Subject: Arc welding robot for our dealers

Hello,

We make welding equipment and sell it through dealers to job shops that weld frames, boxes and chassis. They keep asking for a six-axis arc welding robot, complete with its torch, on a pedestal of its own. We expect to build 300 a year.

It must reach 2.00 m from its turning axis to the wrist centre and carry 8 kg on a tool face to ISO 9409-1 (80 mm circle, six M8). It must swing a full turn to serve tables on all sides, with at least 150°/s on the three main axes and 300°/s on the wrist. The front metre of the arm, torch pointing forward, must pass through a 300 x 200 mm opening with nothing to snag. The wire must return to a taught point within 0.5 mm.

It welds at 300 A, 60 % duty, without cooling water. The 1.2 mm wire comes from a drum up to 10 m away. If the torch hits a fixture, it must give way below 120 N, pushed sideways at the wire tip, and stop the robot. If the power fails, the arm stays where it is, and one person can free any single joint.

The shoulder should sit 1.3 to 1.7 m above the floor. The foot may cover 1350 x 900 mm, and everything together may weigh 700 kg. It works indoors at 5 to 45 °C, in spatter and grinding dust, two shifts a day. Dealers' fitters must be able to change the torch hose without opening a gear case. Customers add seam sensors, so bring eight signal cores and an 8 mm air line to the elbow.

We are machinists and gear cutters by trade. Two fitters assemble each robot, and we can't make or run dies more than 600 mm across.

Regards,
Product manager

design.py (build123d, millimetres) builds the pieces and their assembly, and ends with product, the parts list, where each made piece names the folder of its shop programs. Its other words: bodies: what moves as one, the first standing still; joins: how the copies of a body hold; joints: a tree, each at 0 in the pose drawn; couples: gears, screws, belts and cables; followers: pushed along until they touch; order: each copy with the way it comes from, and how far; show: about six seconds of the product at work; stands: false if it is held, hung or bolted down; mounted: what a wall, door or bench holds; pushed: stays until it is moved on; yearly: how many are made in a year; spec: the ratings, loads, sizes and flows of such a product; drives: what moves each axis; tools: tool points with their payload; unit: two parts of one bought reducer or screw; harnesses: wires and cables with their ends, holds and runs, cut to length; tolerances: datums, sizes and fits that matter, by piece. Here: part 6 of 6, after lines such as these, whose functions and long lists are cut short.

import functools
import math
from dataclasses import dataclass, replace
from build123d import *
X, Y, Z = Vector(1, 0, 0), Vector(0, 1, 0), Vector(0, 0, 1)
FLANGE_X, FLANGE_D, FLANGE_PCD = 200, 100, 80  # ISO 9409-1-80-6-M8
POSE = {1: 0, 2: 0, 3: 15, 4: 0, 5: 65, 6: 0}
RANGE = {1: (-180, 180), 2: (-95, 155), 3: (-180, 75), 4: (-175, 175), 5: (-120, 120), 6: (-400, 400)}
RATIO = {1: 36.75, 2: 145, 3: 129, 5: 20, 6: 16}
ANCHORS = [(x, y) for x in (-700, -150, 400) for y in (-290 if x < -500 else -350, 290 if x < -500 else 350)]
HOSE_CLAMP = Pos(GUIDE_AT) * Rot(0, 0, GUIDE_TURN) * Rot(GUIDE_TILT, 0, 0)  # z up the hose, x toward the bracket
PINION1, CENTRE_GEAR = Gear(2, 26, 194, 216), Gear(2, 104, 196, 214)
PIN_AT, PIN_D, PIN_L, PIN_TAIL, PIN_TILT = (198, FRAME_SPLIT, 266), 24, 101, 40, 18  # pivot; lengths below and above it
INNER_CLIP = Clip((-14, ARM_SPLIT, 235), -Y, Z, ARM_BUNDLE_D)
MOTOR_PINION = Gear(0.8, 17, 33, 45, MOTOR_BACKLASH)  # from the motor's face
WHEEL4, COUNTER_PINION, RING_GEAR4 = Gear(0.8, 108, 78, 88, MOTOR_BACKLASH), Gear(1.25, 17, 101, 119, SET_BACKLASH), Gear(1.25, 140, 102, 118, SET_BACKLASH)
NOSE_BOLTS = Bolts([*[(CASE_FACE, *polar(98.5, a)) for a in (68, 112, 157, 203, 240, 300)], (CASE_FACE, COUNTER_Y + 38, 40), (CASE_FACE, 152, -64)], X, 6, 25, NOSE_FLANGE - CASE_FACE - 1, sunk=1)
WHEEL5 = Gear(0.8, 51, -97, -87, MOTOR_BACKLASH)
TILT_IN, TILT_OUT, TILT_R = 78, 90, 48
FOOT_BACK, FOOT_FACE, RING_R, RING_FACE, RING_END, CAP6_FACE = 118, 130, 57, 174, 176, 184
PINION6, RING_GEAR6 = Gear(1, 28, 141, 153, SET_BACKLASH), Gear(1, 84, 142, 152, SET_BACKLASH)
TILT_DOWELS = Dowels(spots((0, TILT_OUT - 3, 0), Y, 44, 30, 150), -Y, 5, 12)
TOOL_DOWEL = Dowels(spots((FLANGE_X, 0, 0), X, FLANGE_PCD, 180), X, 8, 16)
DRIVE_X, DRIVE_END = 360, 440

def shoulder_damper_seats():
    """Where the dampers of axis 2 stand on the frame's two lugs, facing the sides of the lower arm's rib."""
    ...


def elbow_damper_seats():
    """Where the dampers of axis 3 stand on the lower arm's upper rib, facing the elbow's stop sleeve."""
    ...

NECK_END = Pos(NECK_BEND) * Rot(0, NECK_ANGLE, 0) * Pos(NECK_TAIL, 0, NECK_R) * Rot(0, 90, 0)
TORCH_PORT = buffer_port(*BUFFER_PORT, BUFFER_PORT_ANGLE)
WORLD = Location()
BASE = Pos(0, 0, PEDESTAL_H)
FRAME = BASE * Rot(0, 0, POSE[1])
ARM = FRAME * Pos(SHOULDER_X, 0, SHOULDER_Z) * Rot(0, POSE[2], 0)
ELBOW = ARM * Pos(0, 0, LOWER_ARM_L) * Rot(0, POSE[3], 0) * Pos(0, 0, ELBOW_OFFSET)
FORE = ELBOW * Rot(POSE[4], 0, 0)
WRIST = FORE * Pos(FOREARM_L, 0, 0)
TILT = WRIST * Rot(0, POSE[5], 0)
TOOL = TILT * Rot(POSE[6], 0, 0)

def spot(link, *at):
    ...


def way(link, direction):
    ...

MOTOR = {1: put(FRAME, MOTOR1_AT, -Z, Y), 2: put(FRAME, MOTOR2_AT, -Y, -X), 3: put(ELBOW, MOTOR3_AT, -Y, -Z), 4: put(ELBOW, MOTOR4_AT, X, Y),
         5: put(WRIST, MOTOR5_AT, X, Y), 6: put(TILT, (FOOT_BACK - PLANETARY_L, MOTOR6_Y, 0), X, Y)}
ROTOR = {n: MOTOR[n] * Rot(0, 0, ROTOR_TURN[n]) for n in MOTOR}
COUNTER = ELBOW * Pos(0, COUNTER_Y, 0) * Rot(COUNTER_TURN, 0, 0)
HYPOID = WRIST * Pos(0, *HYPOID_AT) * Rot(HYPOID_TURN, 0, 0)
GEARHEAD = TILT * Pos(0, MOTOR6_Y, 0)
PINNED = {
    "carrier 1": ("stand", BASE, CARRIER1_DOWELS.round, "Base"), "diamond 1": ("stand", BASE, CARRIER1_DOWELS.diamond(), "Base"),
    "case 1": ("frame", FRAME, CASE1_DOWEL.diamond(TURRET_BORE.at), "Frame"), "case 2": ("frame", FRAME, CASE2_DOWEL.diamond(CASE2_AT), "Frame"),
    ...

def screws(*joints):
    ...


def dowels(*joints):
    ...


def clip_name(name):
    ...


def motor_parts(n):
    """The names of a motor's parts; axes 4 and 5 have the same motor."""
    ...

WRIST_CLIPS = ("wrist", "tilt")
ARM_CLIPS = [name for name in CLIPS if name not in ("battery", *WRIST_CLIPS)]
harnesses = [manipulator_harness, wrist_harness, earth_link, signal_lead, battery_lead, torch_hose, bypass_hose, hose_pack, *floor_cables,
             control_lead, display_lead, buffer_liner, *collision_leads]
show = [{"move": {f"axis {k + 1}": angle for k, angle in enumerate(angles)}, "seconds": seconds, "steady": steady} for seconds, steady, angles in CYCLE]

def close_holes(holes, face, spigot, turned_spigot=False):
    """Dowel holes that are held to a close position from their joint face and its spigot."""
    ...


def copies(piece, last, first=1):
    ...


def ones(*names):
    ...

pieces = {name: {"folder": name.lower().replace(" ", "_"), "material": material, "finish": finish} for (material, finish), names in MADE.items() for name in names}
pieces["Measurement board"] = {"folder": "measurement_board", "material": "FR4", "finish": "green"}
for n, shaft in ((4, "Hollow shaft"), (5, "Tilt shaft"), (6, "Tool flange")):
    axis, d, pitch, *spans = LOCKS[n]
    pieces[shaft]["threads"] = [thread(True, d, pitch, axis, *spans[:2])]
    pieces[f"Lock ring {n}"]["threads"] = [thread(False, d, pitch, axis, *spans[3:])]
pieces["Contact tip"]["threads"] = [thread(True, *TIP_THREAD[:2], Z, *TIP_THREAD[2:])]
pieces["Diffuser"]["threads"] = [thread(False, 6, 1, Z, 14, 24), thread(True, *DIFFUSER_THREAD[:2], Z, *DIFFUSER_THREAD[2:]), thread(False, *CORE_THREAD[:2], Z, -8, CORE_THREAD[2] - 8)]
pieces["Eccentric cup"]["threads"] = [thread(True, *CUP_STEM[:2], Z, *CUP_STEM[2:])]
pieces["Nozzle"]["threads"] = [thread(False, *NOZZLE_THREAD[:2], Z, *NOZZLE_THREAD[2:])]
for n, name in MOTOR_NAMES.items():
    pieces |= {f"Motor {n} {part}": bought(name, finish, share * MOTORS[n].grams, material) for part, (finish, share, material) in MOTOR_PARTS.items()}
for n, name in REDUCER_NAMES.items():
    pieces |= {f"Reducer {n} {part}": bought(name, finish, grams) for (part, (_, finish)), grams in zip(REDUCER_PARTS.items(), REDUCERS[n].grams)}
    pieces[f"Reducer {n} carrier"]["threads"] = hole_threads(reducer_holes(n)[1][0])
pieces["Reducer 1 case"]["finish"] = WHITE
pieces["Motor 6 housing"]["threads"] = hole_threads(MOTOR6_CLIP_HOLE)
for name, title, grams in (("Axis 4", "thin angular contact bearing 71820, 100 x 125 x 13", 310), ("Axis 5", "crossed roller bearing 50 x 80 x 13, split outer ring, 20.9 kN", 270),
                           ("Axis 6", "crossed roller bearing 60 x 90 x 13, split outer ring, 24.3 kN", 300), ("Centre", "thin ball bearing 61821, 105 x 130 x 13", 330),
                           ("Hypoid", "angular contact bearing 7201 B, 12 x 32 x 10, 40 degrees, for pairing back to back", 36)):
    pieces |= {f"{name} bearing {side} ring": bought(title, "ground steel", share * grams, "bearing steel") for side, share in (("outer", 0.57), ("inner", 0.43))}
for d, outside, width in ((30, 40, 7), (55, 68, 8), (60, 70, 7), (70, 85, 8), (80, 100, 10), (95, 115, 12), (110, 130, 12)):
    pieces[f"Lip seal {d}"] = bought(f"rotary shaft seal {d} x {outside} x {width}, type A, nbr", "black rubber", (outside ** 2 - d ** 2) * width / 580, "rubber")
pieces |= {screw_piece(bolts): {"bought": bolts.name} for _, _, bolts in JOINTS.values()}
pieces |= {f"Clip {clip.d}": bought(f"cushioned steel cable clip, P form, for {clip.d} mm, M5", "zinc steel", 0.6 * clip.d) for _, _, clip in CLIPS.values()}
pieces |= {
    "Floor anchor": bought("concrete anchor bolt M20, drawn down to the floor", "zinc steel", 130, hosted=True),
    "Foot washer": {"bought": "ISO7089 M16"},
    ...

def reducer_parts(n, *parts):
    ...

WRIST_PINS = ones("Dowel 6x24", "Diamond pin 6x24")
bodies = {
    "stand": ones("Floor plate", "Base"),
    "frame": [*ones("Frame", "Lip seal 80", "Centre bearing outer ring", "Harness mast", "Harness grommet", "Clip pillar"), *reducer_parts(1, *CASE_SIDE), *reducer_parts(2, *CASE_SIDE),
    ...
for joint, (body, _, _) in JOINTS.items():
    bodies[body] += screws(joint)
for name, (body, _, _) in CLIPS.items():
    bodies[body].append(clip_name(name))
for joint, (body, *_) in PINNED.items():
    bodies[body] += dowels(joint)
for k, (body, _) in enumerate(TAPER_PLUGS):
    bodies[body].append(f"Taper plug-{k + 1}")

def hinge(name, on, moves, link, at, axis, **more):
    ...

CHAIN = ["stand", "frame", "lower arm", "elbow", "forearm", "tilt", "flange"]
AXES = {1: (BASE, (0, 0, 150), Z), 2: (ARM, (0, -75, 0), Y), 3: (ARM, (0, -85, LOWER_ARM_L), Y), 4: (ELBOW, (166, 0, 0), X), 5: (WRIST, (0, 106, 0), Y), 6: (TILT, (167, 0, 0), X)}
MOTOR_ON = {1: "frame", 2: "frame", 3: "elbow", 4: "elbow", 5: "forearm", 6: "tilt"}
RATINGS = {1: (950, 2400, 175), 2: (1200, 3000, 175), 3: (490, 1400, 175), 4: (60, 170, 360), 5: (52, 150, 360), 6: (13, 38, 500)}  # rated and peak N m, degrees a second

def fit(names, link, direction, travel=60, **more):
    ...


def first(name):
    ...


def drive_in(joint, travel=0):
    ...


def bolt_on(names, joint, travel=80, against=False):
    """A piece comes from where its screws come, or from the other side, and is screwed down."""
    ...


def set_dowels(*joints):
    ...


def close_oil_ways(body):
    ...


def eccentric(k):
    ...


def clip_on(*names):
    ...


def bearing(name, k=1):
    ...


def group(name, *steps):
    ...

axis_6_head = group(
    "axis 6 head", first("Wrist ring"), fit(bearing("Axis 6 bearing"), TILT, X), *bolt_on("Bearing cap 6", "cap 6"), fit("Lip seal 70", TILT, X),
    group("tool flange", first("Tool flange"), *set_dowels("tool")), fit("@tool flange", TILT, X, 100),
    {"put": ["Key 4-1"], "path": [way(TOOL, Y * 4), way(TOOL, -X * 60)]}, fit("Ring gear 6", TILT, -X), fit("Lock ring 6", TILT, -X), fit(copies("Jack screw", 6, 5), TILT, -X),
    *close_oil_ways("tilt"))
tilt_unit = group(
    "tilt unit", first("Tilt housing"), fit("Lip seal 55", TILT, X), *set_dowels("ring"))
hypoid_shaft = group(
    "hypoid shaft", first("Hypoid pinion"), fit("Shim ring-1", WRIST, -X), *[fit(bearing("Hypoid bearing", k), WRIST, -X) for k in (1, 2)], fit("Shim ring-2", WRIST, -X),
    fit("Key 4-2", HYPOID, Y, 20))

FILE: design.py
wrist = group(
    "wrist", first("Wrist housing"), fit(["Needle bearing cup", "Needle bearing needles"], WRIST, -X, 90), hypoid_shaft, fit("@hypoid shaft", WRIST, -X, 110),
    *bolt_on("Bearing retainer", "retainer"), fit("Wheel 5", WRIST, -X), fit("Pinion nut", WRIST, -X),
    fit(bearing("Axis 5 bearing"), WRIST, -Y), *bolt_on("Bearing cap 5", "cap 5"), fit("Lip seal 60", WRIST, -Y), fit("Tilt shaft", WRIST, -Y, 100), fit("Wheel shim", WRIST, Y),
    {"put": ["Key 6x16-1"], "path": [way(TILT, Z * 4), way(TILT, Y * 60)]}, fit("Hypoid wheel", WRIST, Y), fit("Lock ring 5", WRIST, Y), fit(copies("Jack screw", 4, 3), WRIST, Y),
    group("gear lid", first("Gear lid"), fit("Lip seal 30", WRIST, -Y)), *bolt_on("@gear lid", "gear lid"),
    fit(WRIST_PINS, WRIST, -X), fit("Motor plate", WRIST, -X), fit("O-ring 46-2", WRIST, -X),
    group("motor 5", {"put": motor_parts(5)}, fit("Motor pinion-2", WRIST, X), fit("Set screw-2", ROTOR[5], X, 40)), *bolt_on("@motor 5", "motor 5"), fit("Oil plug-5", WRIST, Z),
    *close_oil_ways("forearm"), *set_dowels("tilt"), tilt_unit, *bolt_on("@tilt unit", "tilt"),
    {"put": [*motor_parts(6), *ones("Gearhead case", "Gearhead output")], "path": [way(TILT, -X * 47), way(TILT, -Y * 160)]}, drive_in("gearhead"), fit("Pinion 6", TILT, X),
    axis_6_head, *bolt_on("@axis 6 head", "ring", against=True), *clip_on(*WRIST_CLIPS))
forearm_unit = group(
    "forearm unit", first("Forearm"), *set_dowels("shaft 4"), *bolt_on("Hollow shaft", "shaft 4"),
    group("nose", first("Elbow nose"), fit(bearing("Axis 4 bearing", 2), ELBOW, X), fit("Lip seal 110", ELBOW, X), fit(bearing("Axis 4 bearing", 1), ELBOW, -X),
          *eccentric(2), fit(bearing("Bearing 6001", 2), ELBOW, -X)),
    fit("@nose", ELBOW, -X, 200), {"put": ["Key 6x18-1"], "path": [way(FORE, Y * 4), way(FORE, -X * 80)]},
    fit("Ring gear 4", ELBOW, -X, 80), fit("Lock ring 4", ELBOW, -X), fit(copies("Jack screw", 2), ELBOW, -X))
upper_arm = group(
    "upper arm", first("Elbow housing"), fit("Lip seal 95", ELBOW, X, 100), *eccentric(1),
    group("countershaft", first("Countershaft"), fit("Key 5", COUNTER, Y, 20), fit("Wheel 4", ELBOW, -X), fit(bearing("Bearing 6001", 1), ELBOW, -X)),
    fit("@countershaft", ELBOW, X, 80), *set_dowels("nose", "nose diamond", "case 3"), forearm_unit, fit("@forearm unit", ELBOW, X, 350),
    *[{"put": [screw], "path": [way(ELBOW, X * 30), way(ELBOW, (0, y, z))]} for screw, (_, y, z) in zip(screws("nose"), NOSE_BOLTS.points)],
    fit("O-ring 46-1", ELBOW, -X), fit("O-ring 73", ELBOW, Y),
    group("motor 4", {"put": motor_parts(4)}, fit("Motor pinion-1", ELBOW, X), fit("Set screw-1", ROTOR[4], X, 40)), *bolt_on("@motor 4", "motor 4"),
    *bolt_on([*reducer_parts(3), "Reducer 3 input gear"], "case 3", 150), *bolt_on(motor_parts(3), "motor 3"), *bolt_on("Stop sleeve", "stop"),
    fit("Oil plug-3", ELBOW, Z), fit("Oil plug-4", ELBOW, -X), *close_oil_ways("elbow"),
    group("apron", first("Apron"), fit(["User socket-2", "Air coupling-2"], ELBOW, X), fit(copies("Panel nut", 6, 5), ELBOW, -X)), *bolt_on("@apron", "apron"),
    wrist, *bolt_on("@wrist", "wrist", 150, against=True))
connector_panel = group(
    "connector panel", first("Connector plate"), fit(["Signal socket", "Brake release switch", "User socket", "Air coupling"], BASE, -X), fit(copies("Panel nut", 4), BASE, X),
    *bolt_on("Power socket", "socket"), fit(copies("Socket nut", 4), BASE, X, 20), *clip_on("battery"), fit("Clip nut", BASE, -X, 20), fit("Battery pack", BASE, -Z, 90),
    *bolt_on("Earth bar", "earth bar", against=True))
board_unit = group(
    "board unit", first("Board lid"), *bolt_on(copies("Standoff", 4), "standoffs", against=True), *bolt_on("Measurement board", "board"))

robot = group(
    "robot", first("Frame"), fit("Lip seal 80", FRAME, -Z, 80), *set_dowels("case 1", "case 2"), *close_oil_ways("frame"),
    group("reducer 1", {"put": [*reducer_parts(1), "Reducer 1 centre gear-1"]}, fit(bearing("Centre bearing"), FRAME, Z)), *bolt_on("@reducer 1", "case 1"),
    group("cable tube", first("Cable tube"), fit("O-ring 75", BASE, Z, 130)), fit("@cable tube", BASE, -Z, 160),
    fit("Stop pin", FRAME, -Z, 80), drive_in("pin"), group("base", first("Base"), *set_dowels("carrier 1", "diamond 1"), *close_oil_ways("stand")),
    *bolt_on("@base", "carrier 1", 100), drive_in("earth", 170),
    fit(["Oil plug-1", "Oil plug-2", "O-ring 88-1"], FRAME, Z), fit("O-ring 88-2", FRAME, Y),
    *[fit(f"Damper-{k + 1}", FRAME * seat, Z, 20) for k, seat in enumerate(shoulder_damper_seats())],
    *bolt_on("Harness mast", "mast"), group("motor 1", {"put": motor_parts(1)}, fit("Pinion 1", FRAME, -Z)), *bolt_on("@motor 1", "motor 1"),
    *bolt_on([*reducer_parts(2), "Reducer 2 input gear"], "case 2", 170), *bolt_on(motor_parts(2), "motor 2"),
    group("lower arm", first("Lower arm"), *[fit(f"Damper-{k + 3}", ARM * seat, Z, 20) for k, seat in enumerate(elbow_damper_seats())], *bolt_on("Arm pad", "pad"),
          drive_in("arm earth"), drive_in("blanking"), *set_dowels("carrier 2", "diamond 2", "carrier 3", "diamond 3")),
    *bolt_on("@lower arm", "carrier 2"), upper_arm, *bolt_on("@upper arm", "carrier 3", against=True),
    fit("Harness grommet", FRAME, Z), fit("Port bush", ELBOW, -X), fit(clip_name("lug"), FRAME, -Y), fit("Clip pillar", FRAME, -Y),
    {"put": [clip_name("inner")], "path": [way(ARM, -Y * 4), way(ARM, -Z * INNER_CLIP.foot[2]), way(ARM, -Y * 100)]}, drive_in("inner clip"),
    *clip_on(*[name for name in ARM_CLIPS if name not in ("lug", "inner")]),
    group("hose guide", first("Hose guide"), fit("Hose bush-1", ELBOW, -X)), fit("@hose guide", ELBOW, -X, 400), fit("Guide screw", ELBOW, Z, 90), fit("Hose bush-2", ELBOW, X, 40),
    fit("Panel gasket", BASE, -X), fit(copies("Limiter ring", 12, 7), BASE, -X), connector_panel, *bolt_on("@connector panel", "panel"),
    fit("Lid gasket", BASE, Z), fit(copies("Limiter ring", 6), BASE, Z), board_unit, *bolt_on("@board unit", "lid"), *bolt_on("Bottom plate", "bottom"),
    *bolt_on("Foot lid", "foot lid"), *bolt_on("Head lid", "head lid"), fit(["Foot oval", "Head oval"], ARM, -Y),
    *bolt_on("Hatch cover", "hatch"), *bolt_on("Side cover", "side cover"), *bolt_on("Tilt cover", "tilt cover"))
buffer_unit = group(
    "buffer", first("Buffer back"), fit(copies("Insert M6", 4), ARM, Y), fit(copies("Insert M4", 6), ARM, -Y), *bolt_on(copies("Buffer bar", 2), "buffer"),
    group("torch socket", {"put": ones("Torch socket", "Torch socket lock")}, fit("Stem post", ARM * TORCH_PORT, -Z), fit("Stem screw", ARM, -Y)),
    *bolt_on("@torch socket", "stem post", against=True), *bolt_on("Media coupling", "coupling", against=True))
torch_neck = group(
    "neck", {"put": ones("Neck core", "Neck spigot", "Neck sleeve", "Torch neck", "Hand nut")},
    fit("Diffuser", TOOL * NECK_END, Z), fit("Insulator", TOOL * NECK_END, Z),
    fit("Contact tip", TOOL * NECK_END, Z), fit("Nozzle", TOOL * NECK_END, Z, 80), {"put": ones("Neck liner"), "in_place": "threaded"})

product = {
    "name": "Six-axis hollow-wrist arc welding robot, 2.00 m, 8 kg, on a pedestal",
    "yearly": 300,
    "pieces": pieces,
    "bodies": bodies,
    "joins": [
        # MAG fillet welds
        *[[a, b, "weld"] for a, b in (("Column-1", "Floor plate-1"), ("Column-1", "Top plate-1"))],
        *[[gusset, other, "weld"] for gusset in copies("Gusset", 2) for other in ones("Column", "Floor plate")],
        # Lip seals and m6 dowels come with their interference, and are drawn at their nominal size
        *[[f"Lip seal {d}-1", f"{seat}-1", "press"] for d, seat in ((30, "Gear lid"), (55, "Tilt housing"), (60, "Bearing cap 5"), (70, "Bearing cap 6"), (80, "Frame"),
                                                                    (95, "Elbow housing"), (110, "Elbow nose"))],
        *[[name, f"{seat}-1", "press"] for joint, (*_, seat) in PINNED.items() for name in dowels(joint)],
        *[[name, "Wrist housing-1", "press"] for name in WRIST_PINS],
        # The knurled inserts are melted in, and the bellows and the O-ring are stretched on
        *[[name, "Buffer back-1", "press"] for name in copies("Insert M6", 4) + copies("Insert M4", 6)],
        ["Bellows-1", "Magnet plate-1", "press"], ["Bellows-1", "Shield ring-1", "press"], ["O-ring 75-1", "Cable tube-1", "press"],
        *[[name, "Countershaft-1", "press"] for name in ones("Wheel 4", "Bearing 6001 inner ring")],
        *[[*ones(a, b), "press"] for a, b in (("Shield ring", "Torch holder"), ("Needle bearing cup", "Wrist housing"),
                                              ("Reducer 2 input gear", "Motor 2 rotor"), ("Reducer 3 input gear", "Motor 3 rotor"), ("Port bush", "Elbow housing"),
                                              ("Harness grommet", "Frame"), ("Centre bearing inner ring", "Reducer 1 centre gear"))],
        ["Hypoid wheel-1", "Tilt shaft-1", "press"],  # shrunk on at 150 C; it holds 330 N m without its key
        # Retaining compound; the gears have a key or a set screw as well
        *[[f"Motor pinion-{k}", f"Motor 4 rotor-{k}", "glue"] for k in (1, 2)],
        *[[*ones(a, b), "glue"] for a, b in (("Pinion 1", "Motor 1 rotor"), ("Ring gear 4", "Hollow shaft"), ("Pinion 6", "Gearhead output"), ("Ring gear 6", "Tool flange"),
                                             ("Cable tube", "Base"), ("Centre bearing outer ring", "Frame"))],
        *[[name, "Support flange-1", "glue"] for name in copies("Collision switch", 2)],
        # Structural adhesive
        *[[*ones(a, b), "glue"] for a, b in (("Foot oval", "Foot lid"), ("Head oval", "Head lid"), ("Buffer display", "Buffer lid"))],
        *[[name, "Magnet plate-1", "glue"] for name in copies("Magnet", 9) + copies("Locating ball", 3)],
        *[[name, "Support flange-1", "magnet"] for name in copies("Magnet", 9)],
        *[[name, "Hose guide-1", "snap"] for name in copies("Hose bush", 2)],
        ["Holder cap-1", "Wire drive body-1", "clamp"],
        [clip_name("battery"), "Battery pack-1", "clamp"],
    ],
    "joints": [
        *[hinge(f"axis {n}", CHAIN[n - 1], CHAIN[n], *AXES[n], range=[end - POSE[n] for end in RANGE[n]]) for n in AXES],
        *[hinge(f"rotor {n}", MOTOR_ON[n], f"rotor {n}", MOTOR[n], (0, 0, -4), Z) for n in AXES],
        hinge("centre gear", "frame", "centre gear", FRAME, (0, 0, CENTRE_GEAR.start), Z),
        hinge("countershaft", "elbow", "countershaft", COUNTER, (WHEEL4.end, 0, 0), X),
        hinge("hypoid pinion", "forearm", "hypoid pinion", HYPOID, (-70, 0, 0), X),
        hinge("gearhead", "tilt", "gearhead", GEARHEAD, (FOOT_BACK, 0, 0), X),
        hinge("stop pin", "frame", "stop pin", FRAME, PIN_AT, X, range=[-PIN_TILT, PIN_TILT], holds_by="load"),  # it hangs plumb until the base's lug tilts it
    ],
    "couples": [
        {"follows": "centre gear", "drive": "axis 1", "ratio": -RATIO[1], "between": ones("Reducer 1 centre gear", "Reducer 1 crankshaft"), "unit": True},
        {"follows": "rotor 1", "drive": "centre gear", "ratio": CENTRE_GEAR.teeth / PINION1.teeth, "between": ones("Pinion 1", "Reducer 1 centre gear")},
        {"follows": "rotor 2", "drive": "axis 2", "ratio": -RATIO[2], "between": ones("Reducer 2 input gear", "Reducer 2 crankshaft"), "unit": True},
        {"follows": "rotor 3", "drive": "axis 3", "ratio": RATIO[3], "between": ones("Reducer 3 input gear", "Reducer 3 crankshaft"), "unit": True},
        {"follows": "countershaft", "drive": "axis 4", "ratio": -RING_GEAR4.teeth / COUNTER_PINION.teeth, "between": ones("Countershaft", "Ring gear 4")},
        {"follows": "rotor 4", "drive": "countershaft", "ratio": -WHEEL4.teeth / MOTOR_PINION.teeth, "between": ones("Motor pinion", "Wheel 4")},
        {"follows": "hypoid pinion", "drive": "axis 5", "ratio": RATIO[5], "between": ones("Hypoid pinion", "Hypoid wheel")},
        {"follows": "rotor 5", "drive": "hypoid pinion", "ratio": -WHEEL5.teeth / MOTOR_PINION.teeth, "between": ["Motor pinion-2", "Wheel 5-1"]},
        {"follows": "gearhead", "drive": "axis 6", "ratio": -RING_GEAR6.teeth / PINION6.teeth, "between": ones("Pinion 6", "Ring gear 6")},
        {"follows": "rotor 6", "drive": "gearhead", "ratio": RATIO[6], "between": ones("Motor 6 rotor", "Gearhead output"), "unit": True},
    ],
    "followers": [{"joint": "stop pin", "between": ones("Stop pin", "Base"), "pushed": True}],
    "drives": [{"joint": f"axis {n}", "by": [motor_parts(n)[1], motor_parts(n)[4]], "rated": rated, "peak": peak, "speed": speed, "brake": True}
               for n, (rated, peak, speed) in RATINGS.items()],
    "tools": [{"on": "Tool flange-1", "at": spot(TOOL, FLANGE_X, 0, 0), "payload_kg": 8}],
    "harnesses": harnesses,
    # The dowels of axis 5 are round because they carry its torque, and the tool's so that a torch goes back on as it came off
    "tolerances": {
        **{name: close_holes(holes, (0, TILT_OUT - 3, -26), (0, TILT_OUT - 2, -30)) for name, holes in (("Tilt shaft", TILT_DOWELS.seats), ("Tilt housing", TILT_DOWELS.mates))},
        **{name: close_holes(holes, (FLANGE_X, 0, 30), (FLANGE_X - 2, 0, FLANGE_D / 2), turned_spigot=True)
           for name, holes in (("Tool flange", TOOL_DOWEL.seats), ("Coupling adapter", TOOL_DOWEL.mates))},
    },
    # Screws and nuts go in with thread locker, which also seals their holes, and the gear cases' flanges with liquid gasket; oil and grease are filled last.
    # Earth screws have toothed washers. The input gears of reducers 2 and 3 are shrunk on their motors and go in with these, not with the reducers
    "order": [
        first("Floor plate"), fit("Column", WORLD, Z), fit(copies("Gusset", 2), WORLD, Z), fit("Top plate", WORLD, Z), fit(copies("Floor anchor", len(ANCHORS)), WORLD, Z),
        fit(copies("Guide sleeve", 2), BASE, Z), robot, fit("@robot", BASE, Z, 100), fit(copies("Foot washer", 3), BASE, Z, 135), drive_in("feet", 190),
        fit(copies("Spacer", 4), ARM, -Y), buffer_unit, *bolt_on("@buffer", "bars"),
        fit("Wire inlet", ARM, -Y),
        group("buffer lid", first("Buffer lid"), fit("Buffer display", ARM, Y)), *bolt_on("@buffer lid", "shells"),
        *bolt_on("Guide bracket", "guide"), fit(copies("Clamp post", 2), BASE * HOSE_CLAMP, -X), fit("Clamp half", BASE * HOSE_CLAMP, -X), *bolt_on("Clamp half-2", "hose clamp"),
        *bolt_on("Coupling adapter", "tool"), *bolt_on("Magnet plate", "magnets"), fit(copies("Magnet", 9) + copies("Locating ball", 3), TOOL, X),
        fit("Support flange", TOOL, X), *bolt_on("Torch holder", "holder"), fit("Shield ring", TOOL, X), fit(copies("Collision switch", 2), TOOL, X), fit("Bellows", TOOL, X),
        fit(["Wire drive body", "Wire drive lid", "Wire drive motor", "Wire drive cap"], TOOL, X), *bolt_on("Holder cap", "clamp"), torch_neck, fit("@neck", TOOL, X),
    ],
    "show": show,
    "spec": {"grams": 591000, "volts": 400, "watts": 3400,
             "flows": [{"of": "argon", "bar": 0.5, "in": spot(TOOL, DRIVE_END, 0, 3), "out": spot(TOOL * NECK_END, 6, 0, 54), "bore": 1.5}]},
    "stands": False,
    "mounted": ["Floor plate-1", *copies("Floor anchor", len(ANCHORS))],
}
